Subject: waterproof steering servo for 1/6 scale trucks

Hello,

We supply steering assemblies to a large maker of 1/6 scale radio-controlled trucks. Our contract comes up every year, and returns decide how that talk goes. Most of them are steering servos with water inside or stripped gears. We want a waterproof servo that ends this, 15,000 a year.

At 6 V it must stall at no less than 18 kg cm (1.77 N m), turn at 285°/s (60° in 0.21 s) and work all day at 0.65 N m. The horn has a 25 mm arm. Pulses of 1000 to 2000 µs give 50° each way, and 800 to 2200 µs give 65°. Free play at the horn may be 1° at most. Someone will turn the horn past its travel by hand, and that must do no harm. Supply is 4.8 to 6 V from the receiver, which gives 3 A through a three-way plug at 2.54 mm pitch. Trucks are driven through streams, so we ask for IP67.

The truck is tooled, so its interfaces are fixed. Four rubber mounts sit on 71.6 × 18.8 mm, in 5.6 mm seats that open toward the ends through 3.3 mm. The output is on the long centre line, 15.8 mm from the middle of that pattern, and its tip is 22.5 mm above the mounting face. The horn has the 15-tooth, 8 mm serration and an M3 screw. The bay is 33 mm wide and 50 mm deep below the mounts, with open ends; overall length may reach 90 mm. Mass: 220 g at most.

Our own bench must be able to open a servo, change a gear and close it watertight with hand tools.

You make small mechanisms, and we know your limits: your moulds for plastics open straight, without side slides, and assembly is by hand with bench presses.

Regards

**Design reasoning**

**From the horn back to the motor**

The floor is 1.77 N m at stall, or 71 N on the 25 mm arm. The speed of 285°/s is 47.5 rpm, and the receiver gives 3 A. A brushed motor 24.4 mm across and 27 mm long fits that supply: at 6 V it runs 13,100 rpm and stalls at 12 mN m and 3 A. 13,100 / 47.5 would allow a gearing of 275:1, but with nothing in hand for drag. I choose 249:1, which leaves almost 10% of the speed for it.

Lead and bridge cost about 7%, so the stall current is 2.8 A. I take the gears to pass 0.8 on fresh grease and 0.67 on old. The output then stalls at 12 mN m × 249 × 0.93 × 0.8 = 2.22 N m when new and 1.86 N m later. The second figure must beat the brief. The first is what every piece must carry: 2.22 N m, or 89 N at the horn.

**Four meshes between two walls**

I choose a body of 62 × 30 mm. With 1.5 mm walls the gear room is at most 27 mm wide. Three meshes would need 6.3:1 each. With a 12-tooth pinion of module 0.4 that means a 76-tooth wheel, 30.4 mm on its pitch circle, which doesn't fit. Four meshes do: 12:56, 13:55, 11:43 and 13:42, in modules 0.4, 0.4, 0.5 and 0.6.

The motor stands upright, parallel to the output. Lying down it would take 27 mm of the length instead of 24.4 and need a right-angle gear pair.

A third pin has no place beside the others, because a 22.9 mm wheel leaves only 4 mm of the room's width. So gears 1 and 3 share a middle pin, and gear 2 turns directly above the motor. Its wheel is a bell over a small tower that covers the motor pinion and holds gear 2's pin. The tower is why 13:55 stands in the second mesh and not in the first: a motor pinion of 13 teeth would be 6.3 mm across and rub in the tower's bore.

Output and motor are 30.3 mm apart. Halving that would run the third wheel into the output shaft: their radii, 11.1 and 5.4 mm, add up to 16.5. The last centre distance is therefore 16.7 mm, which leaves 0.2 mm, and the other three are 13.6 mm.

The last mesh carries 2.22 N m / 12.6 mm = 176 N. Gear 3 and all three compound pinions are 42CrMo4, tempered before cutting. Wheels 1 and 2 and the motor pinion see little force and are free-cutting brass. The output wheel is brass too, since its shaft meets water at the seal, but it is cold formed to a yield of about 450 MPa. The compound gears run on two hardened 2.49 mm pins. Brass bushes in the mouldings hold their ends, except for the foot of gear 2's pin, a knurled stub that is pressed straight into the tower.

**An output that is held at both ends**

Two sealed 10 × 15 × 4 mm ball bearings carry the output, 11.2 mm apart. The lower one sits inside the wheel on a boss of the deck, which saves height. The worst case is an 89 N pull at the very tip against the tooth force. The lower bearing then takes 89 × 12.2 / 11.2 + 187 × 9.2 / 11.2 = 251 N, of the 435 N it bears at rest.

The position sensor is a potentiometer under the deck, on the output's own axis. A geared sensor would add its own backlash to the loop. An acetal coupler with sprung leaves turns it and takes up offset without play.

A 2.5 mm hardened pin in the wheel meets two lugs in the cover at 90° each way. The potentiometer has 220°, so the stops act first. At 9.6 mm radius the pin takes 2.22 N m / 9.6 mm = 231 N.

The serration is a separate piece. On a one-piece shaft the 10 mm collar would stand in the hob's way. Its knurled shank is pressed into the gear.

**Heat out, water out**

A stall puts 17 W into the case. The motor touches its cradle over about 1,350 mm². A 1.9 mm nylon wall there would cost 17 × 0.0019 / (0.3 × 0.00135) = 80 K by itself. So the middle of the case is aluminium 6063, and the motor lies in it in 0.2 mm of heat-conducting silicone. The section is constant, so it is an extrusion, sawn and milled at both ends. The cradle, screw channels and 52 outer flutes come with the die.

The flutes bring the outside to about 6,800 mm². At 10 W/m²K, a steady 17 W would still heat it by some 250 K, so no case of this size can hold a stall. The controller cuts back a lasting stall, and the drive above 70 °C.

Top cover, gear deck and bottom cover are injection moulded in PA6-GF30. They have too many seats to machine 15,000 times. Without slides, everything must draw along the shaft. The top cover's parting line climbs from the rim to the underside of each tab. The tower's window toward the first wheel is formed where the two mould halves shut on a flat that leans 3°.

Each end of the aluminium gets a silicone gasket with a bead 1.9 mm high. Plugs on the mouldings bottom in the case and leave the bead 1.4 mm, a squeeze of 26%. A thin ring seals deck to cover, and each case screw has its own O-ring under the head. The shaft's O-ring rubs at only 5 rad/s × 5 mm = 25 mm/s, so I can squeeze its 1 mm cord by 17%.

**Board and wires**

One board lies across the bottom. The motor's tags are soldered straight into it, which saves two wires, and a foam pad presses it up. Three thin wires run from a small plug to the potentiometer, with a loop so that the board can be plugged in outside the case. The three-core lead leaves low at the output end through a nitrile grommet, which sits in a notch of the aluminium and is trapped by the bottom joint.

**Building it and opening it again**

The deck is the base. Bush, pins and dowel are pressed in from above, and motor and potentiometer are screwed on underneath. Then the other gears drop in from above. The top cover, with its bushes, seal and upper bearing already fitted, comes down over the output. The second pin locates it and the dowel clocks it. Gasket, aluminium, board and grommet, and bottom cover follow from below.

Four 45 mm screws clamp the whole stack and form their threads 7.7 mm deep in the top cover. I prefer them to a welded or potted case, because the bench must get in. With the horn and these screws off, the top cover lifts and every gear but the motor pinion comes out upward. The motor is different: it is bedded in silicone, and changing it means unsoldering the board and breaking that bond. Its pinion can be bared without that: undo the two motor screws from above, lift the deck gently and swing it aside, as the potentiometer's three wires still tie it to the board. Each bench gets a hand puller for this pinion. Its 1.3 mm fork goes into the 1.6 mm between pinion and motor boss, and its screw, 1.8 mm at the tip, pushes against the shaft. Fastened to the motor's two screw threads, the same tool presses the new pinion on until it is flush with the shaft. The puller has still to be drawn.

**Check against the brief**

- Stall of 1.77 N m: met by calculation with a cold motor, 1.86 N m on old grease. Copper gains about 0.4% of resistance per kelvin, so a winding some 13 K warmer uses up that margin, and on fresh grease one some 60 K warmer. Missed on old grease after long work: at 0.65 N m the winding's 1.9 W alone warm the case by 1.9 / (10 × 0.0068) = 28 K, which leaves 1.86 / 1.11 = 1.68 N m. Hot on fresh grease, it is to be tested.
- 285°/s: to be tested. 13,100 rpm / 249 gives 315°/s. The 30°/s in hand are 9.6%, which covers 0.096 × 12 mN m × 0.93 = 1.1 mN m of drag at the motor. The drag is to be measured.
- 0.65 N m all day: to be tested. The motor needs 0.65 / (249 × 0.67) = 3.9 mN m and 0.97 A, which makes about 1.9 W of heat in its winding. I estimate 440 MPa on the output teeth's flanks at this load and 810 MPa at stall. A servo that is often stalled will wear there first. That stays open: an endurance run must show how fast, and if the wheel wears out too soon it needs a wider face or a harder metal.
- Stripped gears: met at stall by calculation. With a factor of about 4 for tooth form and notch, the last mesh's teeth bend at 4 × 176 N / (6 mm × 0.6 mm) = 196 MPa, and the output wheel yields at about 450 MPa. Not shown for shocks from the truck's wheels: these must be measured, and the last mesh sized for them, before release.
- Play of 1°: met by calculation. The backlash of the four meshes adds up to 0.23 + 0.12 + 0.05 + 0.01 = 0.41°, and the pins bring it to about 0.5°. Gear centres moulded 0.03 mm too wide add some 0.15°.
- Strokes of 50° and 65°: the mechanism allows both, inside stops at 90°. The controller sets the scale from pulse to angle, which is to be tested.
- Horn turned by hand: missed. The stops are sized only for the stall torque of 2.22 N m, and a hard pull or a crash can go beyond it.
- Supply: met at stall, 2.8 A of 3 A. When the motor is reversed at speed, its own voltage adds to the supply's and would draw a short peak of up to 2 × 2.8 = 5.6 A. The controller therefore chops the bridge at 2.9 A, which slows reversals; that it catches the peak is to be tested.
- IP67: to be tested. The weak spot is the nylon bottom cover, which bows when wet. I expect the gasket's squeeze to fall to about 16% there.
- Fit: met. 30 mm in a 33 mm bay, 44.1 mm below the mounts of 50, 79 mm overall of 90. Mounts, output position, tip height, serration and plug are as given.
- 220 g: I estimate 188 g, to be weighed.
- Gear change with hand tools: met for the three compound gears and the output gear, to be tested for the motor pinion, which is pressed on its shaft and needs the puller. At stall its knurl passes 12 mN m / 1 mm = 12 N. The test must show how the knurl holds a second pinion, and how the motor's rear bearing takes the pressing. Fresh O-rings should go in each time, and tightness after closing is to be tested.

**What comes next**

The stops and the last mesh hold up the release. Pin, lugs and last mesh must be sized for the hardest pull of a hand on the 25 mm arm and for shocks from the truck's wheels, which have to be measured. Thicker lugs take room in the cover. The model below doesn't have this yet.

The warm stall holds it up too. It needs a stronger motor of the same size and speed, one that would draw 4 A at stall, which has to be found. The controller would hold it to 2.9 A until its winding is some 70 K warmer, and 2.9 A × 4 mN m/A × 249 × 0.67 gives 1.94 N m on old grease. On fresh grease that is 2.31 N m, which every piece must then carry. The model doesn't have this motor yet either.

design.py (build123d, millimetres) builds the pieces and their assembly, and ends with product, the parts list, where each made piece names the folder of its shop programs. Its other words: bodies: what moves as one, the first standing still; joins: how the copies of a body hold; joints: a tree, each at 0 in the pose drawn; flexible: thin and springy; stops: copies that meet at the end of a range; couples: gears, screws, belts and cables; cables: drawn only; order: each copy with the way it comes from, and how far; show: about six seconds of the product at work; yearly: how many are made in a year; spec: the ratings, loads, sizes and flows of such a product; drives: what moves each axis; tools: tool points with their payload. Part 1 of 2:

FILE: design.py
"""Large-scale waterproof digital servo: a brushed motor drives a 15-tooth spline through four spur meshes."""

import math

from build123d import *


# The stack
LENGTH = 62
WIDTH = 30
CORNER_R = 1.2
DRAFT = 1
FINE_DRAFT = 0.5  # bores, lugs and spigots
LEAD = 0.3  # lead-in chamfers
INSIDE_R, ROOM_CORNER_R = 0.5, 0.8  # where a moulded wall meets its floor, and the next wall
BOTTOM_H = 4
GASKET_GAP, SKIRT_T, SKIRT_INSET = 0.8, 0.6, 0.1  # the gasket's skirt is the band that shows in each joint
BEAD_W, BEAD_H, BEAD_INSET = 0.8, 1.9, 1  # the gasket's sealing bead
BEAD_LAND, BEAD_GROOVE_H = 0.5, 0.6  # its groove in the bottom cover and the deck
BEAD_SQUEEZE = BEAD_H - BEAD_GROOVE_H - GASKET_GAP  # 26% when the plugs bottom in the case; 16% where a wet bottom cover bows most
CASE_H = 31.4
DECK_BAND = 2.4
Z_CASE = BOTTOM_H + GASKET_GAP
Z_CASE_TOP = Z_CASE + CASE_H
Z_BAND = Z_CASE_TOP + GASKET_GAP
Z_SEAM = Z_BAND + DECK_BAND

# Gear train, 249:1: module, teeth, profile shift, backlash off each tooth
# The output has 0.5 degrees of play, pins included. The four centre distances may close by 0.16, 0.16, 0.09 and 0.06;
# the moulds' seats are tuned to 0.03, and the motor's, which is in the other half, to 0.06.
PRESSURE_ANGLE = 20
MOST_TIP_SHIFT = 0.45  # tips are turned no higher, so that they keep their land
MOTOR_PINION = (0.4, 12, 0.4, 0.04)  # a 13th tooth would rub in the tower
FIRST_WHEEL = (0.4, 56, -0.4, 0.08)
FIRST_PINION = (0.4, 13, 0.4, 0.04)
SECOND_WHEEL = (0.4, 55, -0.4, 0.08)
SECOND_PINION = (0.5, 11, 0.5, 0.03)
THIRD_WHEEL = (0.5, 43, -0.3, 0.04)
THIRD_PINION = (0.6, 13, 0.45, 0.02)
OUTPUT_WHEEL = (0.6, 42, -0.1, 0.03)
FIRST_FACE, SECOND_FACE, THIRD_FACE, OUTPUT_FACE = 2, 2.5, 3.5, 6
OUTPUT_CENTRES = 16.7
MOTOR_CENTRES = 13.6
X_OUTPUT = 15.8
X_MIDDLE = X_OUTPUT - OUTPUT_CENTRES
X_MOTOR = X_MIDDLE - MOTOR_CENTRES
TRAVEL = 90  # to each stop, which only a hand or a knock on the horn reaches
STROKE, FULL_STROKE = 50, 65  # each way, for pulses of 1000 to 2000 and of 800 to 2200 microseconds

# Middle case
FLUTE_PITCH = 2.6
FLUTE_W = 1.9
FLUTE_DEPTH = 0.5
FLUTE_R = 0.2
SECTION_R = 0.4
SIDE_FLUTES, END_FLUTES = 19, 7
CASE_WALL = 1.9
CASE_RIM = 1.5  # left round the milled registers
REGISTER_R, REGISTER_LEAD = 2.2, 0.2
TOP_REGISTER, BOTTOM_REGISTER = 2.7, 1  # depths
PLUG_PLAY = 0.1  # a side
PLUG_INSET = CASE_RIM + PLUG_PLAY
CRADLE_D, CRADLE_WALL, CRADLE_HORN = 24.8, 1.6, 7.5  # 0.2 of heat-conducting silicone beds the motor in it
PORT_D, PORT_WALL, PORT_MOUTH = 3.2, 1.5, 1.8  # screw channels
BOARD_RIB_X, BOARD_RIB_W, BOARD_RIB_H = 20.5, 1.6, 1.4
NOTCH_W, NOTCH_H, NOTCH_R = 9, 8, 1  # for the grommet
Z_SEAT = Z_CASE_TOP - TOP_REGISTER
Z_BOARD_TOP = Z_CASE + BOTTOM_REGISTER

# Case screws, thread-forming for plastics
SCREW_INSET = 3.8
SCREW_D, SCREW_L, SCREW_PITCH = 2.5, 45, 1.1
SCREW_HEAD_D, SCREW_HEAD_H = 5, 1.8
SCREW_CLEAR, SCREW_PILOT, SCREW_BOSS_D = 2.7, 2.1, 4.9
SCREW_RING = (2.4, 0.6)  # bore, cord
SCREW_GLAND_D, SCREW_GLAND_H = 3.9, 0.48
SCREW_PLACES = [(sx * (LENGTH / 2 - SCREW_INSET), sy * (WIDTH / 2 - SCREW_INSET)) for sx in (-1, 1) for sy in (-1, 1)]

# Bottom cover
CORNER_NOTCH, CORNER_NOTCH_H = 5.1, 2.1
Z_SCREW = CORNER_NOTCH_H  # the heads bear on the notches' ceiling, so that their glands lie a full wall under the gasket's groove
BOTTOM_EDGE_R = 0.3
BOTTOM_FLOOR = 2.3
PLUG_WALL = 1.2
HEAD_ROOM_D, CORNER_PAD_D = 5.3, 7.4
FLOOR_RIB_Y, FLOOR_RIB_W, FLOOR_RIB_H = 5.7, 1.4, 2.1
Z_RELIEF, EAR_ROOM = 4.6, 0.5  # where the plug gives way to the grommet and the board's ears

# Pins, bushes and shims
PIN_BORE = 2.5
PIN_D = PIN_BORE - 0.01  # ground, and runs in grease
PIN_FOOT_D, PIN_FOOT_L = PIN_BORE + 0.02, 2.2  # the middle pin is pressed into the deck's bush
MIDDLE_PIN_L, SECOND_PIN_L = 19.7, 13.4
PIN_STUB_D, PIN_STUB_L, PIN_GRIP = 2, 3.5, 0.02
BUSH_SEAT_D, BUSH_L, BUSH_GRIP, BUSH_BOSS_D = 4.5, 2.3, 0.05, 7.5
SHIM_D, SHIM_BORE, SHIM_T = 4.1, 2.6, 0.2
END_PLAY = 0.2  # set by the choice of shims
GEAR_GAP = 0.3  # between wheels that overlap

# Gear deck
DECK_FLOOR = 1.8
DECK_RIB_H, DECK_RIB_W = 1.1, 1.3
DECK_RIM = 2.8
DECK_LIP_H = 1.2
SEAL_LAND, SEAL_GROOVE_W, SEAL_GROOVE_H, SEAL_CORD, SEAL_R = 0.6, 1, 0.62, 0.8, 1.8
TOWER_D, TOWER_ROOF, TOWER_BOSS_D, TOWER_FLAT = 9.4, 1.4, 5.6, 2
SENSOR_BOSS_D, SENSOR_BORE, WHEEL_ROOM = 11.2, 5.8, 0.2
MOTOR_SEAT_PLAY = 0.02  # at its mouth; the draft closes it on the motor's boss
Z_UNDER = Z_SEAT + DECK_RIB_H
Z_FLOOR = Z_UNDER + DECK_FLOOR
Z_LIP = Z_SEAM + DECK_LIP_H

# The second pin locates the top cover on the deck, and a dowel beside the last mesh clocks it
DOWEL_D, DOWEL_L, DOWEL_GRIP, DOWEL_BOSS_D = 1.5, 8, 0.015, 3.6
DOWEL_X, DOWEL_Y = 5.9, 11.6
SLOT_ROOM = 0.2  # each way along the cover's slot, as deck and cover don't shrink alike
SLOT_ANGLE = math.degrees(math.atan2(DOWEL_Y, DOWEL_X - X_MOTOR))  # the slot points at the second pin
Z_DOWEL = Z_LIP - DOWEL_L / 2

# Heights in the gear train
Z_DECK_BUSH = Z_FLOOR + GEAR_GAP - BUSH_L
Z_FIRST = Z_DECK_BUSH + BUSH_L + SHIM_T
Z_SECOND = Z_FIRST + FIRST_FACE + GEAR_GAP
FIRST_PINION_FACE = SECOND_FACE + 0.4
Z_THIRD = Z_FIRST + FIRST_FACE + FIRST_PINION_FACE + SHIM_T
THIRD_PINION_FACE = OUTPUT_FACE + 0.5
Z_OUTPUT = Z_THIRD + THIRD_PINION_FACE - GEAR_GAP - OUTPUT_FACE
Z_GEAR_TOP = Z_THIRD + THIRD_PINION_FACE + THIRD_FACE
Z_COVER_BUSH = Z_GEAR_TOP + END_PLAY
BELL_D, BELL_BORE, BELL_DEPTH, BELL_HUB = 12.6, 10.2, 5.2, 3.2
Z_TOWER_TOP = Z_SECOND + BELL_DEPTH - SHIM_T
Z_TOWER_ROOF = Z_SECOND + 0.4
SECOND_PINION_FACE = Z_GEAR_TOP - Z_SECOND - BELL_DEPTH - BELL_HUB
FIRST_SPIGOT_D, SECOND_SPIGOT_D, THIRD_SPIGOT_D, GEAR_GRIP = 4, 4.5, 6, 0.03
MOTOR_PINION_FACE = FIRST_FACE + 2 * GEAR_GAP
GEAR_CHAMFER = 0.15

# Output gear and its bearings
Z_COLLAR, Z_TIP = 58.5, 66.6
SPLINE_D, SPLINE_TEETH, SPLINE_ROOT_D = 8, 15, 7  # the 15T serration of large-scale servo horns
SPLINE_ANGLE, SPLINE_ROOT_W = 100, 0.3  # V grooves
NECK_D, NECK_H = 6.8, 1
SHANK_D, SHANK_L, SHANK_REAM_L, SHANK_DRILL, SHANK_DRILL_L = 6, 7, 7.5, 5.8, 8.1  # the spline's knurled shank and its blind socket
HORN_THREAD, HORN_THREAD_L, HORN_DRILL, HORN_DRILL_L, HORN_SINK_D = 3, 8, 2.5, 9.5, 3.8  # M3 horn screw
BEARING = (10, 15, 4)  # two 6700; of the 435 N that each bears at rest, a stall on a 25 mm horn takes 250
JOURNAL_D = BEARING[0] - 0.03  # the shank swells it by 0.015; it slips into the upper bearing as the cover comes down
JOURNAL_LEAD = 0.7  # length of the cone that opens the shaft's O-ring
CRUSH, CRUSH_RELIEF, CRUSH_R, CRUSH_RIBS = 0.045, 0.05, 1, 12  # ribs that take up the scatter of moulded seats
SHOULDER_D = 10.8  # END_PLAY under the upper bearing, so that no closing force passes through the balls
HUB_D, HUB_H = 22.8, 1  # under the wheel, round the lower bearing
RELIEF_D, RELIEF_H = 13.4, 0.4  # clears the lower bearing's inner ring
KEY_W, KEY_L, KEY_H, KEY_R = 3, 6.4, 2.4, 1  # slot for the coupler
STOP_PIN_D, STOP_PIN_L, STOP_PIN_OUT, STOP_RADIUS = 2.5, 10, 3.4, 9.6  # takes 231 N at stall
STOP_HOLE_D = STOP_PIN_D - 0.02
Z_LOWER_BEARING = Z_OUTPUT - HUB_H
Z_UPPER_BEARING = Z_COVER_BUSH + END_PLAY

# Shaft seal: a greased O-ring in a gland that a dished washer closes from below
SHAFT_RING, SHAFT_SQUEEZE = (10, 1), 0.17  # the shaft only rocks, at 25 mm/s, and so thin a cord strays by 0.08
SHAFT_GLAND_D, SHAFT_GLAND_H = JOURNAL_D + 2 * (SHAFT_RING[1] - SHAFT_SQUEEZE), 1.2
WASHER_D, WASHER_BORE, WASHER_T, DISH_D, DISH_H = 14.8, 10.4, 0.2, 13, 0.2
Z_WASHER = Z_UPPER_BEARING + BEARING[2]
Z_GLAND = Z_WASHER + WASHER_T + DISH_H

# Top cover
COVER_WALL, ROOF_T = 1.5, 1.8
Z_ROOF = 55.3
NOSE, TAIL = (-16.5, 51.4), (28.2, 53.6)  # where the roof begins to fall, and its height at that end
EDGE_R = 0.5
SMALL_R = 0.3
TAB_LENGTH, TAB_W, TAB_T, Z_TAB = 79, 29.6, 4.1, 44.1
MOUNT_PITCH, MOUNT_D, MOUNT_THROAT = (71.6, 18.8), 5.6, 3.3  # keyholes for the usual rubber mounts
GUSSET_Y, GUSSET_W, GUSSET_END, GUSSET_H, GUSSET_SLOPE = 3.2, 1.6, 35.5, 0.9, 3
TAB_POCKET = (5.4, 4.4, 2.1)  # cores out each tab from below
PARTING_STEP_X, PARTING_STEP, SHUT_OFF = 29.2, 0.2, 3
Z_PAD, PAD_DRAFT = 57.2, 17
PAD_FRONT, PAD_BACK = (-25, 9.9), (-6.1, 13.4)  # x, half width
PAD_R = 1.7
PAD_CORE_INSET = 0.7
Z_PLATEAU, PLATEAU_R, PLATEAU_DRAFT = 57.3, 11.1, 30
PLATEAU_NOSE, PLATEAU_FOOT_X = (-1.9, 5.2), -3.8
Z_RING, RING_D, SHAFT_HOLE_D = 58.5, 16.8, 10.5
Z_RING_STEP, RING_FOOT_D, RING_FOOT_R = 58, 19, 0.6
BEARING_BOSS_D = 18
LUG_T, LUG_BUTTRESS, LUG_GAP = 1.8, 5.8, 0.6  # stop lugs
LABEL_FRONT, LABEL_BACK, LABEL_R, LABEL_T = (-21.7, 9.3), (-7.1, 12.8), 2, 0.25
STICKER_D, STICKER_T, STICKER_AT = 11.2, 0.1, (0.8, 47.7)

# Motor: 6 V, 13100 rpm, 12 mN m and 3 A at stall
MOTOR_D, MOTOR_L, MOTOR_CAP = 24.4, 27, 2
MOTOR_BOSS_D, MOTOR_BOSS_H = 6.4, 1.5
MOTOR_SHAFT_D, MOTOR_KNURL = 2, 0.04
MOTOR_SCREW_Y, MOTOR_SCREW_D, MOTOR_SCREW_L, MOTOR_THREAD_L = 8.5, 2.5, 6, 4
MOTOR_TAG_Y, MOTOR_TAG = 9, (1.6, 0.4, 3)
Z_MOTOR_SCREW = Z_FLOOR + 0.3

# Potentiometer and coupler
POT_D, POT_H, POT_PLATE = 13, 5, 0.8
POT_EAR_Y, POT_EAR_W, POT_PILOT_H = 9.5, 4.6, 2
POT_SHAFT_D, POT_FLATS, POT_FLAT_L = 3, 1.6, 2.7
POT_LUG_X, POT_LUG_PITCH, POT_LUG_L = -4.5, 2.5, 2.5
POT_SCREW_D, POT_SCREW_L, POT_SCREW_PILOT = 2.2, 6.5, 1.75
COUPLER_D, COUPLER_WEB, TONGUE_H = 5.2, 1.1, 4.9
LEAF_W, LEAF_T, LEAF_FREE, LEAF_FLEX = 3.4, 0.9, 2.8, 0.15  # each leaf is bent by LEAF_FLEX, LEAF_FREE from its root
FORK_L = POT_FLAT_L + LEAF_FREE
Z_COUPLER = Z_LOWER_BEARING + BEARING[2] + RELIEF_H - LEAF_FREE - COUPLER_WEB - FORK_L

# Board, grommet and lead
BOARD_T, BOARD_W, BOARD_R = 1, 23.2, 0.8
EAR_X, EAR_Y = (19.5, 23), WIDTH / 2 - PLUG_INSET  # four ears centre the board in the case's register
BOARD_END = (27.4, 7.1)  # the tongue for the lead, between the screw pads
BOARD_HOLE_D = MOTOR_BOSS_D + 0.3  # the motor's rear boss sets the board lengthwise
TAG_HOLE_D, WIRE_HOLE_D, SOCKET_HOLE_D = 2.2, 1, 0.7
Z_BOARD = Z_BOARD_TOP - BOARD_T
FOAM, FOAM_R, FOAM_X = (8, 8, 3.5), 1, 11  # squeezed to 2.5, with 3 N
WIRE_D, WIRE_PITCH, WIRE_X, Z_LEAD = 1.3, 2.2, 23.4, 10
PLUG_PITCH = 2.54  # three-way receiver plug
PLUG = (14.5, 7.9, 2.7)
PLUG_AT = (78, -40)
LEAD_WAY = [(46, -0.5, 10, 2, 0), (54, -0.2, 10, 7, 10), (64, 1.8, 10, 9, 45), (86, 3.8, 10, 0, 50), (104, 2.5, 10, -9, 50), (124, -19, 6, -90, 25), (103, -40, 1.4, 180, 0)]  # x, y, z, heading, twist
SENSOR_WIRE_D = 0.8
SENSOR_LOOP = [(18, -2, 16.5, -90, 1.5), (11, -10, 17.5, 180, 1.2), (3.5, -5, 19, 90, 1.2), (7.8, 0, 21.7, 0, 2.5)]  # x, y, z, heading, pitch
SOCKET_PITCH, SOCKET, SOCKET_AT, SOCKET_OFFSET = 1.5, (6, 3.5, 4.5), (18, 3.6), -0.45  # JST ZH: its body stands off the row of pins
SENSOR_PLUG, PLUG_GRIP = (5, 2.4, 4.8), 0.04
GROMMET_FLANGE, GROMMET_LIP = 1.2, 1
GROMMET_SQUEEZE, GROMMET_HOLE_D = 0.5, 1.1  # as moulded: the notch squeezes it, and the wires stretch their holes
GROMMET_NOSE = (3, 8, 4)

UP = (Align.CENTER, Align.CENTER, Align.MIN)
DOWN = (Align.CENTER, Align.CENTER, Align.MAX)


def tan(degrees):
    return math.tan(math.radians(degrees))


def above(z):
    """A sketch plane at height z that faces up."""
    return Plane.XY.offset(z)


def below(z):
    """A sketch plane at height z that faces down; its own y axis points to -y."""
    return Plane(origin=(0, 0, z), x_dir=(1, 0, 0), z_dir=(0, 0, -1))


def highest(shapes):
    return shapes.group_by(Axis.Z)[-1]


def lowest(shapes):
    return shapes.group_by(Axis.Z)[0]


def outline(plane, inset=0.0, radius=CORNER_R):
    """The servo's plan, drawn in by inset all round."""
    with BuildSketch(plane) as plan:
        RectangleRounded(LENGTH - 2 * inset, WIDTH - 2 * inset, radius)
    return plan.sketch


def drafted(plan, height, angle=DRAFT):
    """A prism on a sketch, with its sides leaning inward by the draft."""
    face = plan.faces()[0]
    with BuildPart() as prism:
        extrude(plan, height)
        draft([f for f in prism.faces() if abs(f.normal_at().dot(face.normal_at())) < 0.5], Plane(face), angle)
    return prism.part


def hollow(plan, depth):
    """A moulded room on a sketch: drafted, and rounded where its walls meet its floor."""
    face = plan.faces()[0]
    with BuildPart() as room:
        add(drafted(plan, depth))
        fillet(room.faces().sort_by(Axis(face.center(), face.normal_at()))[-1].edges(), INSIDE_R)
    return room.part


def sharp_corners(plan):
    ends = [(edge.position_at(t), edge.tangent_at(t)) for edge in plan.edges() for t in (0, 1)]
    meeting = [(vertex, [way for at, way in ends if math.dist(at, vertex) < 1e-4]) for vertex in plan.vertices()]
    return [vertex for vertex, (a, b) in meeting if a.cross(b).length > 0.1]


def discs(plane, d, places):
    with BuildSketch(plane) as plan:
        with Locations(*places):
            Circle(d / 2)
    return plan.sketch


def gasket_groove(plane):
    """The ring between a plug and the land outside it"""
    with BuildSketch(plane) as plan:
        RectangleRounded(LENGTH - 2 * BEAD_LAND, WIDTH - 2 * BEAD_LAND, REGISTER_R + PLUG_INSET - BEAD_LAND)
        RectangleRounded(LENGTH - 2 * PLUG_INSET, WIDTH - 2 * PLUG_INSET, REGISTER_R, mode=Mode.SUBTRACT)
    return plan.sketch


def dowel_boss(plane, inset):
    """Grows out of the long wall on the +y side, and ends in it at inset"""
    with BuildSketch(plane) as plan:
        with Locations((DOWEL_X, plane.y_dir.Y * WIDTH / 2)):
            SlotCenterToCenter(WIDTH - 2 * DOWEL_Y, DOWEL_BOSS_D, rotation=90)
        Rectangle(LENGTH, WIDTH - 2 * inset, mode=Mode.INTERSECT)
    return plan.sketch


def ribbed_seat(plane, d, bore):
    """A moulded bore or spigot round the output that clears a bearing ring of diameter d, but for its crush ribs."""
    way = 1 if bore else -1
    with BuildSketch(plane) as plan:
        with Locations((X_OUTPUT, 0)):
            Circle(d / 2 + way * CRUSH_RELIEF)
            with PolarLocations(d / 2 + way * (CRUSH_R - CRUSH), CRUSH_RIBS, start_angle=180 / CRUSH_RIBS):
                Circle(CRUSH_R, mode=Mode.SUBTRACT if bore else Mode.ADD)
    return plan.sketch


def trapezoid(plane, front, back, radius, grow=0.0):
    with BuildSketch(plane) as plan:
        Polygon((front[0], -front[1]), (back[0], -back[1]), back, front, align=None)
        fillet(plan.vertices(), radius)
        if grow:
            offset(amount=grow)
    return plan.sketch


def room_plan(plane, inset, boss_d):
    """The room inside a wall, less the four screw bosses that grow out of its corners."""
    with BuildSketch(plane) as plan:
        Rectangle(LENGTH - 2 * inset, WIDTH - 2 * inset)
        with GridLocations(LENGTH, WIDTH, 2, 2):
            RectangleRounded(2 * SCREW_INSET + boss_d, 2 * SCREW_INSET + boss_d, boss_d / 2, mode=Mode.SUBTRACT)
        fillet([v for v in plan.vertices() if abs(v.X) > LENGTH / 2 - inset - 0.01 or abs(v.Y) > WIDTH / 2 - inset - 0.01], ROOM_CORNER_R)
    return plan.sketch


def turned(*corners):
    """A half section through (diameter, height) corners, to revolve about z."""
    with BuildSketch(Plane.XZ) as section:
        with BuildLine():
            Polyline(*[(d / 2, z) for d, z in corners], close=True)
        make_face()
    return section.sketch


def lead_in(x, y, z, d, way, size=LEAD):
    """The cone that chamfers the mouth of a hole at height z; the hole runs up (way 1) or down (-1) from there."""
    return Solid.make_cone(d / 2 + size, d / 2 - size, 2 * size, Plane(origin=(x, y, z), z_dir=(0, 0, way)))


def tip_d(gear):
    module, count, shift, _ = gear
    return module * (count + 2 + 2 * min(shift, MOST_TIP_SHIFT))


def tooth_gaps(gear):
    """The gaps of an involute spur gear that has a tooth on +x."""
    module, count, shift, backlash = gear
    pitch = module * count / 2
    base = pitch * math.cos(math.radians(PRESSURE_ANGLE))
    root, past_tip = pitch - module * (1.25 - shift), tip_d(gear) / 2 + 0.1 * module

    def involute(r):
        angle = math.acos(min(base / r, 1))
        return math.tan(angle) - angle

    def point(r, side):
        half_tooth = (module * (math.pi / 2 + 2 * shift * tan(PRESSURE_ANGLE)) - backlash) / (2 * pitch) + involute(pitch) - involute(r)
        angle = side * (math.pi / count - half_tooth)
        return r * math.cos(angle), r * math.sin(angle)

    start = max(base, root)
    flank = [start + (past_tip - start) * (k / 4) ** 1.5 for k in range(5)]
    with BuildSketch() as gap:
        with BuildLine():
            for side in (-1, 1):
                Spline(*[point(r, side) for r in flank])
                if root < base:
                    Line(point(root, side), point(base, side))
            for r in (root, past_tip):
                ThreePointArc(point(r, -1), (r, 0), point(r, 1))
        make_face()
    with BuildSketch() as gaps:
        with PolarLocations(0, count, start_angle=180 / count):
            add(gap.sketch)
    return gaps.sketch


def case_section():
    """The extruded section: flutes outside; motor cradle, screw channels and board ribs inside."""
    inner_x, inner_y = LENGTH / 2 - CASE_WALL, WIDTH / 2 - CASE_WALL
    with BuildSketch() as cradle:
        Circle(CRADLE_D / 2 + CRADLE_WALL)
        Circle(CRADLE_D / 2, mode=Mode.SUBTRACT)
        with Locations((-CRADLE_HORN, 0)):
            Rectangle(WIDTH, WIDTH, align=(Align.MAX, Align.CENTER), mode=Mode.SUBTRACT)
    with BuildSketch() as room:
        Rectangle(2 * inner_x, 2 * inner_y)
        with GridLocations(LENGTH, WIDTH, 2, 2):
            size = 2 * (SCREW_INSET + PORT_WALL) + PORT_D
            RectangleRounded(size, size, PORT_D / 2 + PORT_WALL, mode=Mode.SUBTRACT)
        with Locations((X_MOTOR, 0)):
            add(cradle.sketch, mode=Mode.SUBTRACT)
        with Locations((BOARD_RIB_X, inner_y), (BOARD_RIB_X, -inner_y)):
            SlotOverall(2 * BOARD_RIB_H, BOARD_RIB_W, rotation=90, mode=Mode.SUBTRACT)
        for x, y in SCREW_PLACES:
            with Locations(Location((x, y), math.degrees(math.atan2(-math.copysign(1, y), -math.copysign(1, x))))):
                Circle(PORT_D / 2)
                Rectangle(PORT_D + PORT_WALL, PORT_MOUTH, align=(Align.MIN, Align.CENTER))
        fillet(sharp_corners(room), SECTION_R)
    with BuildSketch() as section:
        RectangleRounded(LENGTH, WIDTH, CORNER_R)
        with GridLocations(FLUTE_PITCH, WIDTH, SIDE_FLUTES, 2):
            Rectangle(FLUTE_W, 2 * FLUTE_DEPTH, mode=Mode.SUBTRACT)
        with GridLocations(LENGTH, FLUTE_PITCH, 2, END_FLUTES):
            Rectangle(2 * FLUTE_DEPTH, FLUTE_W, mode=Mode.SUBTRACT)
        fillet(sharp_corners(section), FLUTE_R)
        add(room.sketch, mode=Mode.SUBTRACT)
    return section.sketch


def make_middle_case():
    with BuildPart() as case:
        extrude(case_section(), CASE_H)
        extrude(outline(below(CASE_H), CASE_RIM, REGISTER_R), TOP_REGISTER, mode=Mode.SUBTRACT)
        extrude(outline(above(0), CASE_RIM, REGISTER_R), BOTTOM_REGISTER, mode=Mode.SUBTRACT)
        for end in (case.faces().sort_by(Axis.Z)[0], case.faces().sort_by(Axis.Z)[-1]):
            chamfer(end.inner_wires()[0].edges(), REGISTER_LEAD)
        with BuildSketch(Plane.YZ.offset(LENGTH / 2)):
            RectangleRounded(NOTCH_W, 2 * NOTCH_H, NOTCH_R)
        extrude(amount=-2 * CASE_WALL, mode=Mode.SUBTRACT)
    return case.part


def make_bottom_cover():
    """Both ends are alike, so it fits either way round."""
    with BuildPart() as cover:
        extrude(outline(below(BOTTOM_H)), BOTTOM_H - CORNER_NOTCH_H, taper=DRAFT)
        with BuildSketch(below(CORNER_NOTCH_H)) as foot:
            lean = (BOTTOM_H - CORNER_NOTCH_H) * tan(DRAFT)
            Rectangle(LENGTH - 2 * lean, WIDTH - 2 * lean)
            with GridLocations(LENGTH, WIDTH, 2, 2):
                Rectangle(2 * CORNER_NOTCH, 2 * CORNER_NOTCH, mode=Mode.SUBTRACT)
            fillet(foot.vertices(), CORNER_R - 0.2)
        extrude(amount=CORNER_NOTCH_H, taper=DRAFT)
        fillet(lowest(cover.edges()), BOTTOM_EDGE_R)

        # plug that enters the case, with a lead-in outside and inside, and the gasket's groove round it
        extrude(outline(above(BOTTOM_H), PLUG_INSET, REGISTER_R), Z_BOARD_TOP - BOTTOM_H, taper=FINE_DRAFT)
        add(hollow(room_plan(below(Z_BOARD_TOP), PLUG_INSET + PLUG_WALL, CORNER_PAD_D), Z_BOARD_TOP - BOTTOM_FLOOR), mode=Mode.SUBTRACT)
        chamfer(highest(cover.edges()), LEAD)
        extrude(gasket_groove(below(BOTTOM_H)), BEAD_GROOVE_H, mode=Mode.SUBTRACT)

        # ribs that keep the long sides up against the gasket; gaps for the grommet and the board's ears
        with BuildSketch(above(BOTTOM_FLOOR)):
            with GridLocations(0, 2 * FLOOR_RIB_Y, 1, 2):
                Rectangle(LENGTH - 2 * PLUG_INSET - PLUG_WALL, FLOOR_RIB_W)
        extrude(amount=FLOOR_RIB_H, taper=DRAFT)
        with BuildSketch(above(Z_RELIEF)):
            with GridLocations(LENGTH - 2 * PLUG_INSET, 0, 2, 1):
                Rectangle(4 * PLUG_WALL, NOTCH_W + 2 * GROMMET_LIP + 1)
            with GridLocations(sum(EAR_X), 2 * EAR_Y, 2, 2):
                Rectangle(EAR_X[1] - EAR_X[0] + 2 * EAR_ROOM, 4 * PLUG_WALL)
        extrude(amount=Z_BOARD_TOP - Z_RELIEF, mode=Mode.SUBTRACT)

        # room for the screws' heads, and their O-ring glands
        extrude(discs(above(0), HEAD_ROOM_D, SCREW_PLACES), Z_SCREW, taper=DRAFT, mode=Mode.SUBTRACT)
        extrude(discs(above(Z_SCREW), SCREW_GLAND_D, SCREW_PLACES), SCREW_GLAND_H, mode=Mode.SUBTRACT)
        extrude(discs(above(0), SCREW_CLEAR, SCREW_PLACES), Z_BOARD_TOP, mode=Mode.SUBTRACT)
    return cover.part


def tower_flat():
    """The room that the first wheel takes from the tower. The mould's halves shut on each other across the window, so the flat leans more there"""
    x = X_MOTOR + TOWER_FLAT
    foot, head = x + (Z_TOWER_ROOF - Z_FLOOR) * tan(SHUT_OFF), x - (Z_TOWER_TOP - Z_TOWER_ROOF) * tan(FINE_DRAFT)
    with BuildPart() as room:
        with BuildSketch(Plane.XZ):
            Polygon((foot, Z_FLOOR), (X_MIDDLE, Z_FLOOR), (X_MIDDLE, Z_TOWER_TOP), (head, Z_TOWER_TOP), (x, Z_TOWER_ROOF), align=None)
        extrude(amount=TOWER_D, both=True)
    return room.part


def make_gear_deck():
    lip_inset = SEAL_LAND + SEAL_GROOVE_W
    motor_screws = [(X_MOTOR, side * MOTOR_SCREW_Y) for side in (-1, 1)]
    pot_screws = [(X_OUTPUT, side * POT_EAR_Y) for side in (-1, 1)]
    with BuildPart() as tower:
        # stands over the motor pinion, open toward the first wheel, and carries the second gear's pin
        extrude(discs(above(Z_FLOOR), TOWER_D, [(X_MOTOR, 0)]), Z_TOWER_ROOF + TOWER_ROOF - Z_FLOOR, taper=DRAFT)
        extrude(discs(above(Z_TOWER_ROOF), TOWER_BOSS_D, [(X_MOTOR, 0)]), Z_TOWER_TOP - Z_TOWER_ROOF, taper=DRAFT)
        add(tower_flat(), mode=Mode.SUBTRACT)
    with BuildSketch(above(Z_FLOOR)) as post:
        with Locations((X_OUTPUT, 0)):
            Circle(SENSOR_BOSS_D / 2)
        with Locations((X_MIDDLE, 0)):
            Circle(tip_d(FIRST_WHEEL) / 2 + WHEEL_ROOM, mode=Mode.SUBTRACT)
    with BuildPart() as deck:
        extrude(outline(above(Z_BAND)), DECK_BAND, taper=DRAFT)
        extrude(outline(below(Z_BAND), PLUG_INSET, REGISTER_R), Z_BAND - Z_SEAT, taper=FINE_DRAFT)
        chamfer(lowest(deck.edges()), LEAD)
        extrude(gasket_groove(above(Z_BAND)), BEAD_GROOVE_H, mode=Mode.SUBTRACT)

        # groove for the cover's seal, and the lip that guides the cover between its bosses
        with BuildSketch(below(Z_SEAM)):
            RectangleRounded(LENGTH - 2 * SEAL_LAND, WIDTH - 2 * SEAL_LAND, SEAL_R + SEAL_GROOVE_W / 2)
            RectangleRounded(LENGTH - 2 * lip_inset, WIDTH - 2 * lip_inset, SEAL_R - SEAL_GROOVE_W / 2, mode=Mode.SUBTRACT)
        extrude(amount=SEAL_GROOVE_H, mode=Mode.SUBTRACT)
        with BuildSketch(above(Z_SEAM)):
            clear = 2 * SCREW_INSET + SCREW_BOSS_D + 1.6
            Rectangle(LENGTH - 2 * lip_inset, WIDTH - clear)
            Rectangle(LENGTH - clear, WIDTH - 2 * lip_inset)
        extrude(amount=DECK_LIP_H, taper=DRAFT)
        chamfer(highest(deck.edges()), LEAD)

        # tray for the gears above, ribbed hollow below
        add(hollow(room_plan(below(Z_LIP), DECK_RIM, SCREW_BOSS_D), Z_LIP - Z_FLOOR), mode=Mode.SUBTRACT)
        add(hollow(room_plan(above(Z_SEAT), DECK_RIM, SCREW_BOSS_D), DECK_RIB_H), mode=Mode.SUBTRACT)
        with BuildSketch(below(Z_UNDER)):
            Rectangle(LENGTH - 2 * DECK_RIM + 1, DECK_RIB_W)
            with Locations((X_MOTOR, 0), (X_MIDDLE, 0), (X_OUTPUT, 0)):
                Rectangle(DECK_RIB_W, WIDTH - 2 * DECK_RIM + 1)
            with Locations((X_MOTOR, 0), (X_OUTPUT, 0)):
                Circle(TOWER_D / 2)
            with Locations((X_MIDDLE, 0)):
                Circle(BUSH_BOSS_D / 2)
            with Locations(*motor_screws, *pot_screws):
                Circle(POT_EAR_W / 2)
        extrude(amount=DECK_RIB_H)

        # seat of the dowel
        add(drafted(dowel_boss(above(Z_FLOOR), lip_inset + LEAD), Z_LIP - Z_FLOOR, FINE_DRAFT))
        extrude(discs(above(Z_DOWEL), DOWEL_D - DOWEL_GRIP, [(DOWEL_X, DOWEL_Y)]), Z_LIP - Z_DOWEL, mode=Mode.SUBTRACT)
        add(lead_in(DOWEL_X, DOWEL_Y, Z_LIP, DOWEL_D, -1, GEAR_CHAMFER), mode=Mode.SUBTRACT)

        # motor seat
        add(tower.part)
        extrude(discs(above(Z_SEAT), MOTOR_BOSS_D + MOTOR_SEAT_PLAY, [(X_MOTOR, 0)]), Z_TOWER_ROOF - Z_SEAT, taper=FINE_DRAFT, mode=Mode.SUBTRACT)
        extrude(discs(above(Z_FLOOR), SCREW_BOSS_D + 0.4, motor_screws), Z_MOTOR_SCREW - Z_FLOOR)
        extrude(discs(above(Z_SEAT), SCREW_CLEAR + 0.2, motor_screws), Z_MOTOR_SCREW - Z_SEAT, taper=FINE_DRAFT, mode=Mode.SUBTRACT)
        extrude(discs(below(Z_TOWER_TOP), PIN_STUB_D - PIN_GRIP, [(X_MOTOR, 0)]), PIN_STUB_L + 0.1, mode=Mode.SUBTRACT)
        extrude(discs(below(Z_FLOOR), BUSH_SEAT_D, [(X_MIDDLE, 0)]), Z_FLOOR - Z_DECK_BUSH, mode=Mode.SUBTRACT)

        # boss for the lower bearing, braced by ribs through the sensor's screw bosses
        with BuildSketch(above(Z_FLOOR)):
            with Locations((X_OUTPUT, 0)):
                Rectangle(DECK_RIB_W, WIDTH - 2 * DECK_RIM + 0.4)
        extrude(amount=Z_SEAM - Z_FLOOR, taper=DRAFT)
        with BuildSketch(above(Z_FLOOR)):
            with Locations(((X_OUTPUT + LENGTH / 2 - DECK_RIM) / 2 + 0.1, 0)):
                Rectangle(LENGTH / 2 - DECK_RIM - X_OUTPUT + 0.2, DECK_RIB_W)
        extrude(amount=Z_SEAM - Z_FLOOR, taper=DRAFT)
        extrude(discs(above(Z_FLOOR), POT_EAR_W, pot_screws), Z_LOWER_BEARING - 0.4 - Z_FLOOR, taper=DRAFT)
        add(drafted(post.sketch, Z_LOWER_BEARING - Z_FLOOR))
        extrude(ribbed_seat(above(Z_LOWER_BEARING), BEARING[0], False), BEARING[2] - 0.1 - 2 * LEAD)
        with Locations((X_OUTPUT, 0, Z_LOWER_BEARING + BEARING[2] - 0.1)):
            Cone(BEARING[0] / 2 - CRUSH_RELIEF, BEARING[0] / 2 - LEAD, 2 * LEAD, align=DOWN)
        extrude(discs(above(Z_SEAT), SENSOR_BORE, [(X_OUTPUT, 0)]), Z_LOWER_BEARING + BEARING[2] - Z_SEAT, taper=FINE_DRAFT, mode=Mode.SUBTRACT)
        extrude(discs(above(Z_SEAT), POT_SCREW_PILOT, pot_screws), POT_SCREW_L - 0.2, mode=Mode.SUBTRACT)
        extrude(discs(above(Z_SEAT), SCREW_CLEAR, SCREW_PLACES), Z_SEAM - Z_SEAT, taper=FINE_DRAFT, mode=Mode.SUBTRACT)
        add([lead_in(X_MOTOR, 0, Z_SEAT, MOTOR_BOSS_D + MOTOR_SEAT_PLAY, 1), lead_in(X_OUTPUT, 0, Z_SEAT, SENSOR_BORE, 1), lead_in(X_MIDDLE, 0, Z_FLOOR, BUSH_SEAT_D, -1)], mode=Mode.SUBTRACT)
    return deck.part


def roof_slope(end, drop=0.0):
    """The plane in which the roof falls toward one end; it faces into the cover."""
    x, z = end
    rise = (Z_ROOF - z) / (x - math.copysign(LENGTH / 2, x))
    return Plane(origin=(x, 0, Z_ROOF - drop), z_dir=(rise, 0, -1))


def plateau_plan(plane, grow):
    """A teardrop: the circle round the output and its tangents to a blunt nose."""
    nose_x, nose_y = PLATEAU_NOSE[0] - X_OUTPUT, PLATEAU_NOSE[1]
    touch = math.atan2(nose_y, nose_x) - math.acos(PLATEAU_R / math.hypot(nose_x, nose_y))
    radius = PLATEAU_R + grow
    x, y = X_OUTPUT + radius * math.cos(touch), radius * math.sin(touch)
    end_x = PLATEAU_FOOT_X - grow
    end_y = y - (x - end_x) / -math.tan(touch)
    with BuildSketch(plane) as plan:
        with BuildLine():
            Polyline((x, y), (end_x, end_y), (end_x, -end_y), (x, -y))
            ThreePointArc((x, -y), (X_OUTPUT + radius, 0), (x, y))
        make_face()
    return plan.sketch


def parting_steps():
    """The room under both tabs, where the mould's parting climbs from the rim."""
    with BuildPart() as steps:
        with BuildSketch(Plane.XZ):
            Polygon((PARTING_STEP_X, Z_SEAM), (LENGTH, Z_SEAM), (LENGTH, Z_TAB), (PARTING_STEP_X + (Z_TAB - Z_SEAM) * tan(SHUT_OFF), Z_TAB), align=None)
        extrude(amount=LENGTH, both=True)
        mirror(about=Plane.YZ)
    return steps.part


def make_top_cover():
    z_ceiling = Z_ROOF - ROOF_T
    z_tab_top = Z_TAB + TAB_T
    pins = [(X_MOTOR, 0), (X_MIDDLE, 0)]
    with BuildPart() as pad:
        height = Z_PAD - NOSE[1] - 0.9
        extrude(trapezoid(above(Z_PAD - height), PAD_FRONT, PAD_BACK, PAD_R, height * tan(PAD_DRAFT)), height, taper=PAD_DRAFT)
        fillet(highest(pad.edges()), EDGE_R)
    with BuildPart() as plateau:
        extrude(plateau_plan(above(Z_ROOF), (Z_PLATEAU - Z_ROOF) * tan(PLATEAU_DRAFT)), Z_PLATEAU - Z_ROOF, taper=PLATEAU_DRAFT)
        split(bisect_by=Plane(origin=(PLATEAU_FOOT_X, 0, Z_ROOF), z_dir=(Z_PLATEAU - Z_ROOF, 0, PLATEAU_FOOT_X - PLATEAU_NOSE[0])))
        fillet(highest(plateau.edges()), SMALL_R)
        extrude(discs(above(Z_PLATEAU), RING_FOOT_D, [(X_OUTPUT, 0)]), Z_RING_STEP - Z_PLATEAU, taper=10 * DRAFT)
        fillet(highest(plateau.edges()), RING_FOOT_R)
        extrude(discs(above(Z_RING_STEP), RING_D, [(X_OUTPUT, 0)]), Z_RING - Z_RING_STEP, taper=5 * DRAFT)
        fillet(highest(plateau.edges()), SMALL_R / 2)
    with BuildPart() as gusset:
        with BuildSketch(above(z_tab_top)):
            with Locations((LENGTH / 2, 0)):
                SlotOverall(2 * GUSSET_END - LENGTH, GUSSET_W)
        extrude(amount=3 * GUSSET_H, taper=3 * DRAFT)
        split(bisect_by=Plane(origin=(GUSSET_END, 0, z_tab_top + GUSSET_H), z_dir=(-tan(GUSSET_SLOPE), 0, -1)))
        fillet(gusset.faces().sort_by(Axis.Z)[-1].edges(), SMALL_R)
    with BuildSketch(above(Z_TAB)) as tab_plan:
        Rectangle(TAB_LENGTH, TAB_W)
        with GridLocations(*MOUNT_PITCH, 2, 2):
            Circle(MOUNT_D / 2, mode=Mode.SUBTRACT)
        with GridLocations(TAB_LENGTH, MOUNT_PITCH[1], 2, 2):
            Rectangle(TAB_LENGTH - MOUNT_PITCH[0], MOUNT_THROAT, mode=Mode.SUBTRACT)
        fillet(tab_plan.vertices(), 0.4)
    with BuildSketch(above(Z_TAB)) as pockets:
        with GridLocations(MOUNT_PITCH[0] - 1, TAB_POCKET[1] + ROOF_T, 2, 2):
            RectangleRounded(*TAB_POCKET[:2], 1)
    with BuildPart() as tabs:
        add(drafted(tab_plan.sketch, TAB_T))
        fillet(highest(tabs.edges()), 0.2)
        with Locations(*[Rot(0, 0, turn) * Pos(0, side * GUSSET_Y) for turn in (0, 180) for side in (-1, 1)]):
            add(gusset.part)
        add([drafted(face, TAB_POCKET[2], 2 * DRAFT) for face in pockets.sketch.faces()], mode=Mode.SUBTRACT)
    with BuildPart() as relief:
        # under each tab the wall leans the other way, and a fine step marks the mould's parting line
        add(parting_steps())
        extrude(outline(below(Z_TAB), PARTING_STEP), Z_TAB - Z_SEAM, taper=FINE_DRAFT, mode=Mode.SUBTRACT)
    with BuildPart() as room:
        # the gear room follows the roof and the label pad at an even wall
        add(drafted(room_plan(above(Z_SEAM), COVER_WALL, SCREW_BOSS_D), z_ceiling - Z_SEAM))
        split(bisect_by=roof_slope(NOSE, ROOF_T))
        split(bisect_by=roof_slope(TAIL, ROOF_T))
        creases = highest(room.edges().filter_by(Axis.Y))
        fillet([e for e in room.edges() if e.bounding_box().min.Z > Z_TAB and e not in creases], INSIDE_R)
        z_foot = NOSE[1] - ROOF_T
        extrude(trapezoid(above(z_foot), PAD_FRONT, PAD_BACK, PAD_R + INSIDE_R, -PAD_CORE_INSET), Z_PAD - ROOF_T - z_foot, taper=5 * DRAFT)
        fillet(highest(room.edges()), INSIDE_R)
    with BuildPart() as cover:
        extrude(outline(above(Z_SEAM)), Z_ROOF - Z_SEAM, taper=DRAFT)
        split(bisect_by=roof_slope(NOSE))
        split(bisect_by=roof_slope(TAIL))
        creases = highest(cover.edges().filter_by(Axis.Y))
        fillet([e for e in cover.edges() if e.bounding_box().min.Z > NOSE[1] - 1 and e not in creases], EDGE_R)
        add([pad.part, plateau.part, tabs.part])
        add([relief.part, room.part], mode=Mode.SUBTRACT)

        # bosses for the bushes and the upper bearing, and the two lugs that the stop pin meets
        extrude(discs(below(Z_PAD - ROOF_T), BUSH_BOSS_D, pins[:1]), Z_PAD - ROOF_T - Z_UPPER_BEARING, taper=DRAFT)
        extrude(discs(below(z_ceiling), BUSH_BOSS_D, pins[1:]), z_ceiling - Z_UPPER_BEARING, taper=DRAFT)
        extrude(discs(below(z_ceiling), BEARING_BOSS_D, [(X_OUTPUT, 0)]), z_ceiling - Z_UPPER_BEARING, taper=DRAFT)
        with BuildSketch(below(z_ceiling)):
            face_x, behind = X_OUTPUT - STOP_PIN_D / 2, (Align.MAX, Align.CENTER)
            with Locations(*[(face_x, side * (WIDTH + BEARING[1] - 1) / 4) for side in (-1, 1)]):
                Rectangle(LUG_T, (WIDTH - BEARING[1]) / 2 - COVER_WALL, align=behind)
            with Locations(*[(face_x, side * STOP_RADIUS) for side in (-1, 1)]):
                RectangleRounded(LUG_BUTTRESS, LUG_T, INSIDE_R, align=behind)
        extrude(amount=z_ceiling - Z_OUTPUT - OUTPUT_FACE - LUG_GAP, taper=FINE_DRAFT)

        # boss with a slot whose flanks take the deck's dowel without play, cored out above it
        z_boss, z_core = Z_LIP + 0.1, Z_DOWEL + DOWEL_L + LEAD
        add(drafted(dowel_boss(below(z_ceiling), COVER_WALL - LEAD), z_ceiling - z_boss, FINE_DRAFT))
        with BuildSketch(above(z_boss)):
            with Locations((DOWEL_X, DOWEL_Y)):
                SlotCenterToCenter(2 * SLOT_ROOM, DOWEL_D, rotation=SLOT_ANGLE)
        extrude(amount=z_core - z_boss, mode=Mode.SUBTRACT)
        chamfer(lowest(cover.edges(Select.LAST)), LEAD)
        extrude(discs(above(z_core), DOWEL_D - LEAD, [(DOWEL_X, DOWEL_Y)]), Z_UPPER_BEARING - z_core, taper=FINE_DRAFT, mode=Mode.SUBTRACT)

        # seats; the shoulder that the bearing's outer ring clamps the washer to; the shaft seal's gland; the screws' pilot holes
        extrude(discs(above(Z_COVER_BUSH), BUSH_SEAT_D, pins), BUSH_L, mode=Mode.SUBTRACT)
        extrude(ribbed_seat(above(Z_UPPER_BEARING), BEARING[1], True), BEARING[2] + WASHER_T, mode=Mode.SUBTRACT)
        with Locations((X_OUTPUT, 0, Z_UPPER_BEARING)):
            Cylinder(DISH_D / 2 + DISH_H + 0.1, Z_GLAND - Z_UPPER_BEARING, align=UP, mode=Mode.SUBTRACT)
            Cylinder(SHAFT_GLAND_D / 2, Z_GLAND + SHAFT_GLAND_H - Z_UPPER_BEARING, align=UP, mode=Mode.SUBTRACT)
            Cylinder(SHAFT_HOLE_D / 2, Z_RING - Z_UPPER_BEARING, align=UP, mode=Mode.SUBTRACT)
        add(lead_in(X_OUTPUT, 0, Z_GLAND, SHAFT_GLAND_D, 1), mode=Mode.SUBTRACT)
        for x, y in SCREW_PLACES:
            extrude(discs(above(Z_SEAM), SCREW_PILOT, [(x, y)]), (z_ceiling if x > 0 else NOSE[1] - 1) - Z_SEAM, taper=FINE_DRAFT, mode=Mode.SUBTRACT)
        add([lead_in(x, y, Z_SEAM, SCREW_PILOT, 1) for x, y in SCREW_PLACES], mode=Mode.SUBTRACT)
        add([lead_in(x, y, Z_UPPER_BEARING, BUSH_SEAT_D, 1) for x, y in pins], mode=Mode.SUBTRACT)
        add(lead_in(X_OUTPUT, 0, Z_UPPER_BEARING, BEARING[1] + 2 * CRUSH_RELIEF, 1), mode=Mode.SUBTRACT)
    return cover.part


def make_output_gear():
    """Wheel and journal in one. Cold forming leaves the rim hard (yield 450 MPa), so that a stall doesn't dent its teeth."""
    tip, c, journal, (_, seat, seat_h) = tip_d(OUTPUT_WHEEL), GEAR_CHAMFER, JOURNAL_D, BEARING
    face, shoulder, top = (z - Z_LOWER_BEARING for z in (Z_OUTPUT + OUTPUT_FACE, Z_UPPER_BEARING - END_PLAY, Z_COLLAR))
    with BuildPart() as gear:
        revolve(turned(
            (0, seat_h + RELIEF_H), (RELIEF_D, seat_h + RELIEF_H), (RELIEF_D, seat_h), (seat, seat_h), (seat, LEAD), (seat + 2 * LEAD, 0),
            (HUB_D, 0), (HUB_D, HUB_H), (tip - 2 * c, HUB_H), (tip, HUB_H + c), (tip, face - c), (tip - 2 * c, face),
            (SHOULDER_D, face), (SHOULDER_D, shoulder), (journal, shoulder), (journal, top - JOURNAL_LEAD), (journal - 2 * LEAD, top),
            (SHANK_D + 2 * c, top), (SHANK_D, top - c), (SHANK_D, top - SHANK_REAM_L),
            (SHANK_DRILL, top - SHANK_REAM_L), (SHANK_DRILL, top - SHANK_DRILL_L), (0, top - SHANK_DRILL_L - SHANK_DRILL / 2 * tan(20)),
        ), Axis.Z)
        extrude(tooth_gaps(OUTPUT_WHEEL), face, mode=Mode.SUBTRACT)

        # key slot for the coupler and hole for the stop pin
        with BuildSketch(above(seat_h + RELIEF_H)):
            RectangleRounded(KEY_L, KEY_W, KEY_R)
        extrude(amount=KEY_H, mode=Mode.SUBTRACT)
        extrude(discs(above(0), STOP_HOLE_D, [(STOP_RADIUS, 0)]), face, mode=Mode.SUBTRACT)
    return gear.part

def make_output_spline():
    """A piece of its own, so that the hob runs out over its neck. z = 0 is the shoulder that seats on the gear's collar."""
    top, shank, c = Z_TIP - Z_COLLAR, SHANK_D + GEAR_GRIP, LEAD
    root, past_tip = SPLINE_ROOT_D / 2, SPLINE_D / 2 + 0.05
    mouth = SPLINE_ROOT_W / 2 + (past_tip - root) * tan(SPLINE_ANGLE / 2)
    with BuildPart() as spline:
        revolve(turned(
            (0, -SHANK_L), (shank - 2 * c, -SHANK_L), (shank, c - SHANK_L), (shank, 0), (NECK_D, 0), (NECK_D, NECK_H),
            (SPLINE_D - 2 * c, NECK_H), (SPLINE_D, NECK_H + c), (SPLINE_D, top - c), (SPLINE_D - 2 * c, top),
            (HORN_SINK_D, top), (HORN_THREAD, top - (HORN_SINK_D - HORN_THREAD) / 2), (HORN_THREAD, top - HORN_THREAD_L),
            (HORN_DRILL, top - HORN_THREAD_L), (HORN_DRILL, top - HORN_DRILL_L), (0, top - HORN_DRILL_L - HORN_DRILL / 2 * tan(20)),
        ), Axis.Z)
        with BuildSketch(above(NECK_H)):
            with PolarLocations(0, SPLINE_TEETH):
                Polygon((root, SPLINE_ROOT_W / 2), (root, -SPLINE_ROOT_W / 2), (past_tip, -mouth), (past_tip, mouth), align=None)
        extrude(amount=top - NECK_H, mode=Mode.SUBTRACT)
    return spline.part


def pinion(gear, face, spigot_d, spigot_l):
    """Teeth from z = 0 up, and above them the knurled spigot that its wheel is pressed on"""
    tip, c, d, top = tip_d(gear), GEAR_CHAMFER, spigot_d + GEAR_GRIP, face + spigot_l
    with BuildPart() as part:
        revolve(turned((PIN_BORE + 2 * c, 0), (tip - 2 * c, 0), (tip, c), (tip, face), (d, face), (d, top - LEAD), (d - LEAD, top),
                       (PIN_BORE + 2 * c, top), (PIN_BORE, top - c), (PIN_BORE, c)), Axis.Z)
        extrude(tooth_gaps(gear), face, mode=Mode.SUBTRACT)
    return part.part


def wheel(gear, face, bore):
    """A plain toothed disc"""
    tip, c = tip_d(gear), GEAR_CHAMFER
    with BuildPart() as part:
        revolve(turned((bore, 0), (tip - 2 * c, 0), (tip, c), (tip, face - c), (tip - 2 * c, face), (bore + 2 * c, face), (bore, face - c)), Axis.Z)
        extrude(tooth_gaps(gear), face, mode=Mode.SUBTRACT)
    return part.part


def make_motor_pinion():
    return wheel(MOTOR_PINION, MOTOR_PINION_FACE, MOTOR_SHAFT_D)


def make_first_wheel():
    return wheel(FIRST_WHEEL, FIRST_FACE, FIRST_SPIGOT_D)


def make_third_wheel():
    return wheel(THIRD_WHEEL, THIRD_FACE, THIRD_SPIGOT_D)


def make_first_pinion():
    return pinion(FIRST_PINION, FIRST_PINION_FACE, FIRST_SPIGOT_D, FIRST_FACE)


def make_second_pinion():
    return pinion(SECOND_PINION, SECOND_PINION_FACE, SECOND_SPIGOT_D, BELL_HUB)


def make_third_pinion():
    return pinion(THIRD_PINION, THIRD_PINION_FACE, THIRD_SPIGOT_D, THIRD_FACE)


def make_second_wheel():
    """A bell that turns over the deck's tower"""
    tip, c, bore, top = tip_d(SECOND_WHEEL), GEAR_CHAMFER, SECOND_SPIGOT_D, BELL_DEPTH + BELL_HUB
    with BuildPart() as part:
        revolve(turned((BELL_BORE + 2 * c, 0), (tip - 2 * c, 0), (tip, c), (tip, SECOND_FACE - c), (tip - 2 * c, SECOND_FACE), (BELL_D, SECOND_FACE),
                       (BELL_D, top - LEAD), (BELL_D - 2 * LEAD, top), (bore + 2 * c, top), (bore, top - c), (bore, BELL_DEPTH), (BELL_BORE, BELL_DEPTH), (BELL_BORE, c)), Axis.Z)
        extrude(tooth_gaps(SECOND_WHEEL), SECOND_FACE, mode=Mode.SUBTRACT)
    return part.part


def make_middle_pin():
    """Its foot is pressed into the deck's bush, and the cover's bush slips over its tip"""
    with BuildPart() as pin:
        Cylinder(PIN_D / 2, MIDDLE_PIN_L, align=UP)
        Cylinder(PIN_FOOT_D / 2, PIN_FOOT_L, align=UP)
        chamfer(lowest(pin.edges()) + highest(pin.edges()), LEAD)
    return pin.part


def make_second_pin():
    """Its knurled stub is pressed into the deck's tower"""
    with BuildPart() as pin:
        Cylinder(PIN_STUB_D / 2, PIN_STUB_L, align=UP)
        with Locations((0, 0, PIN_STUB_L)):
            Cylinder(PIN_D / 2, SECOND_PIN_L - PIN_STUB_L, align=UP)
        chamfer(lowest(pin.edges()) + highest(pin.edges()), LEAD)
    return pin.part


def make_pin_bush():
    """Knurled outside, to hold in its moulded seat"""
    with BuildPart() as bush:
        Cylinder((BUSH_SEAT_D + BUSH_GRIP) / 2, BUSH_L, align=UP)
        Cylinder(PIN_BORE / 2, BUSH_L, align=UP, mode=Mode.SUBTRACT)
        chamfer(bush.edges().filter_by(GeomType.CIRCLE).group_by(SortBy.RADIUS)[-1], GEAR_CHAMFER)
        add(lead_in(0, 0, BUSH_L, PIN_BORE, -1), mode=Mode.SUBTRACT)
    return bush.part


def make_shim():
    with BuildPart() as shim:
        Cylinder(SHIM_D / 2, SHIM_T, align=UP)
        Cylinder(SHIM_BORE / 2, SHIM_T, align=UP, mode=Mode.SUBTRACT)
    return shim.part


def make_seal_washer():
    """Its rim lies on the upper bearing's outer ring, and its dish stands clear of the inner ring"""
    foot = DISH_D + 2 * DISH_H
    underside = [(WASHER_BORE, DISH_H), (DISH_D, DISH_H), (foot, 0), (WASHER_D, 0)]
    with BuildPart() as washer:
        revolve(turned(*underside, *[(d, z + WASHER_T) for d, z in reversed(underside)]), Axis.Z)
    return washer.part


def make_sensor_coupler():
    """An Oldham coupler: its fork slides across the sensor's blade, and its tongue along the gear's slot.
    Each is a pair of leaves that press with 6 N, so they leave no play and pass on neither offset nor end float"""
    lean, top = LEAF_FREE * tan(FINE_DRAFT), FORK_L + COUPLER_WEB
    with BuildSketch(above(top)) as tongue:
        with GridLocations(0, KEY_W + 2 * (LEAF_FLEX + lean) - LEAF_T, 1, 2):
            RectangleRounded(LEAF_W, LEAF_T, 0.2)
    with BuildSketch(below(FORK_L)) as fork:
        with GridLocations(POT_FLATS - 2 * (LEAF_FLEX + lean) + LEAF_T, 0, 2, 1):
            RectangleRounded(LEAF_T, LEAF_W, 0.2)
    with BuildPart() as coupler:
        extrude(discs(below(top), COUPLER_D, [(0, 0)]), COUPLER_WEB, taper=DRAFT)
        add([drafted(face, TONGUE_H, FINE_DRAFT) for face in tongue.sketch.faces()])
        add([drafted(face, FORK_L, FINE_DRAFT) for face in fork.sketch.faces()])

        # lead-ins, on the tongue's outer faces and the fork's inner ones
        with BuildSketch(Plane.YZ):
            with Locations(*[(side * (KEY_W / 2 + LEAF_FLEX), top + TONGUE_H) for side in (-1, 1)]):
                Polygon((-LEAD, 0.1), (0, -3 * LEAD), (LEAD, 0.1), align=None)
        extrude(amount=LEAF_W, both=True, mode=Mode.SUBTRACT)
        with BuildSketch(Plane.XZ):
            mouth = POT_FLATS / 2 + 0.1
            Polygon((-mouth, 0), (mouth, 0), (0, 3 * mouth), align=None)
        extrude(amount=LEAF_W, both=True, mode=Mode.SUBTRACT)
    return coupler.part


def make_case_gasket():
    """Silicone of 40 Shore A, which 25 N on each screw closes. The bead stands in its groove; z = 0 is the middle of the skirt."""
    middle = REGISTER_R + PLUG_INSET - BEAD_INSET
    foot = (GASKET_GAP + BEAD_SQUEEZE) / 2 - BEAD_H
    with BuildPart() as skirt:
        extrude(outline(above(-SKIRT_T / 2), SKIRT_INSET), SKIRT_T)
        fillet(highest(skirt.edges()) + lowest(skirt.edges()), 0.25)
        extrude(outline(above(-SKIRT_T / 2), BEAD_INSET, middle), SKIRT_T, mode=Mode.SUBTRACT)
    with BuildPart() as gasket:
        extrude(outline(above(foot), BEAD_INSET - BEAD_W / 2, middle + BEAD_W / 2), BEAD_H)
        extrude(outline(above(foot), BEAD_INSET + BEAD_W / 2, middle - BEAD_W / 2), BEAD_H, mode=Mode.SUBTRACT)
        fillet(highest(gasket.edges()) + lowest(gasket.edges()), SMALL_R)
        add(skirt.part)
    return gasket.part


def make_grommet():
    """Sits in the case's notch, flat side on the gasket; x = 0 is the case's outer face"""
    nose_l, nose_w, nose_h = GROMMET_NOSE
    z_wires = Z_LEAD - Z_CASE
    with BuildPart() as grommet:
        for x, length, extra in ((-CASE_WALL - GROMMET_FLANGE, GROMMET_FLANGE, GROMMET_LIP), (-CASE_WALL, CASE_WALL, GROMMET_SQUEEZE), (0, GROMMET_FLANGE, GROMMET_LIP)):
            with BuildSketch(Plane.YZ.offset(x)):
                RectangleRounded(NOTCH_W + 2 * extra, 2 * (NOTCH_H + extra), NOTCH_R + extra)
            extrude(amount=length)
        split(bisect_by=Plane.XY)
        with BuildSketch(Plane.YZ.offset(GROMMET_FLANGE)):
            with Locations((0, z_wires)):
                SlotOverall(nose_w, nose_h)
        extrude(amount=nose_l, taper=8)
        with BuildSketch(Plane.YZ):
            with Locations(*[(k * WIRE_PITCH, z_wires) for k in (-1, 0, 1)]):
                Circle(GROMMET_HOLE_D / 2)
        extrude(amount=2 * nose_l, both=True, mode=Mode.SUBTRACT)
    return grommet.part


def board_corners():
    (inner, outer), (end_x, end_y), y = EAR_X, BOARD_END, BOARD_W / 2
    side = [(end_x, end_y), (outer, end_y), (outer, EAR_Y), (inner, EAR_Y), (inner, y), (-inner, y), (-inner, EAR_Y), (-outer, EAR_Y)]
    return side + [(x, -y) for x, y in reversed(side)]


def make_control_board():
    with BuildPart() as board:
        with BuildSketch() as plan:
            Polygon(*board_corners(), align=None)
            fillet(plan.vertices(), BOARD_R)
            with Locations((X_MOTOR, 0)):
                Circle(BOARD_HOLE_D / 2, mode=Mode.SUBTRACT)
                with GridLocations(0, 2 * MOTOR_TAG_Y, 1, 2):
                    Circle(TAG_HOLE_D / 2, mode=Mode.SUBTRACT)
            with Locations((WIRE_X, 0)):
                with GridLocations(0, PLUG_PITCH, 1, 3):
                    Circle(WIRE_HOLE_D / 2, mode=Mode.SUBTRACT)
            with Locations(SOCKET_AT):
                with GridLocations(SOCKET_PITCH, 0, 3, 1):
                    Circle(SOCKET_HOLE_D / 2, mode=Mode.SUBTRACT)
        extrude(amount=BOARD_T)
    return board.part
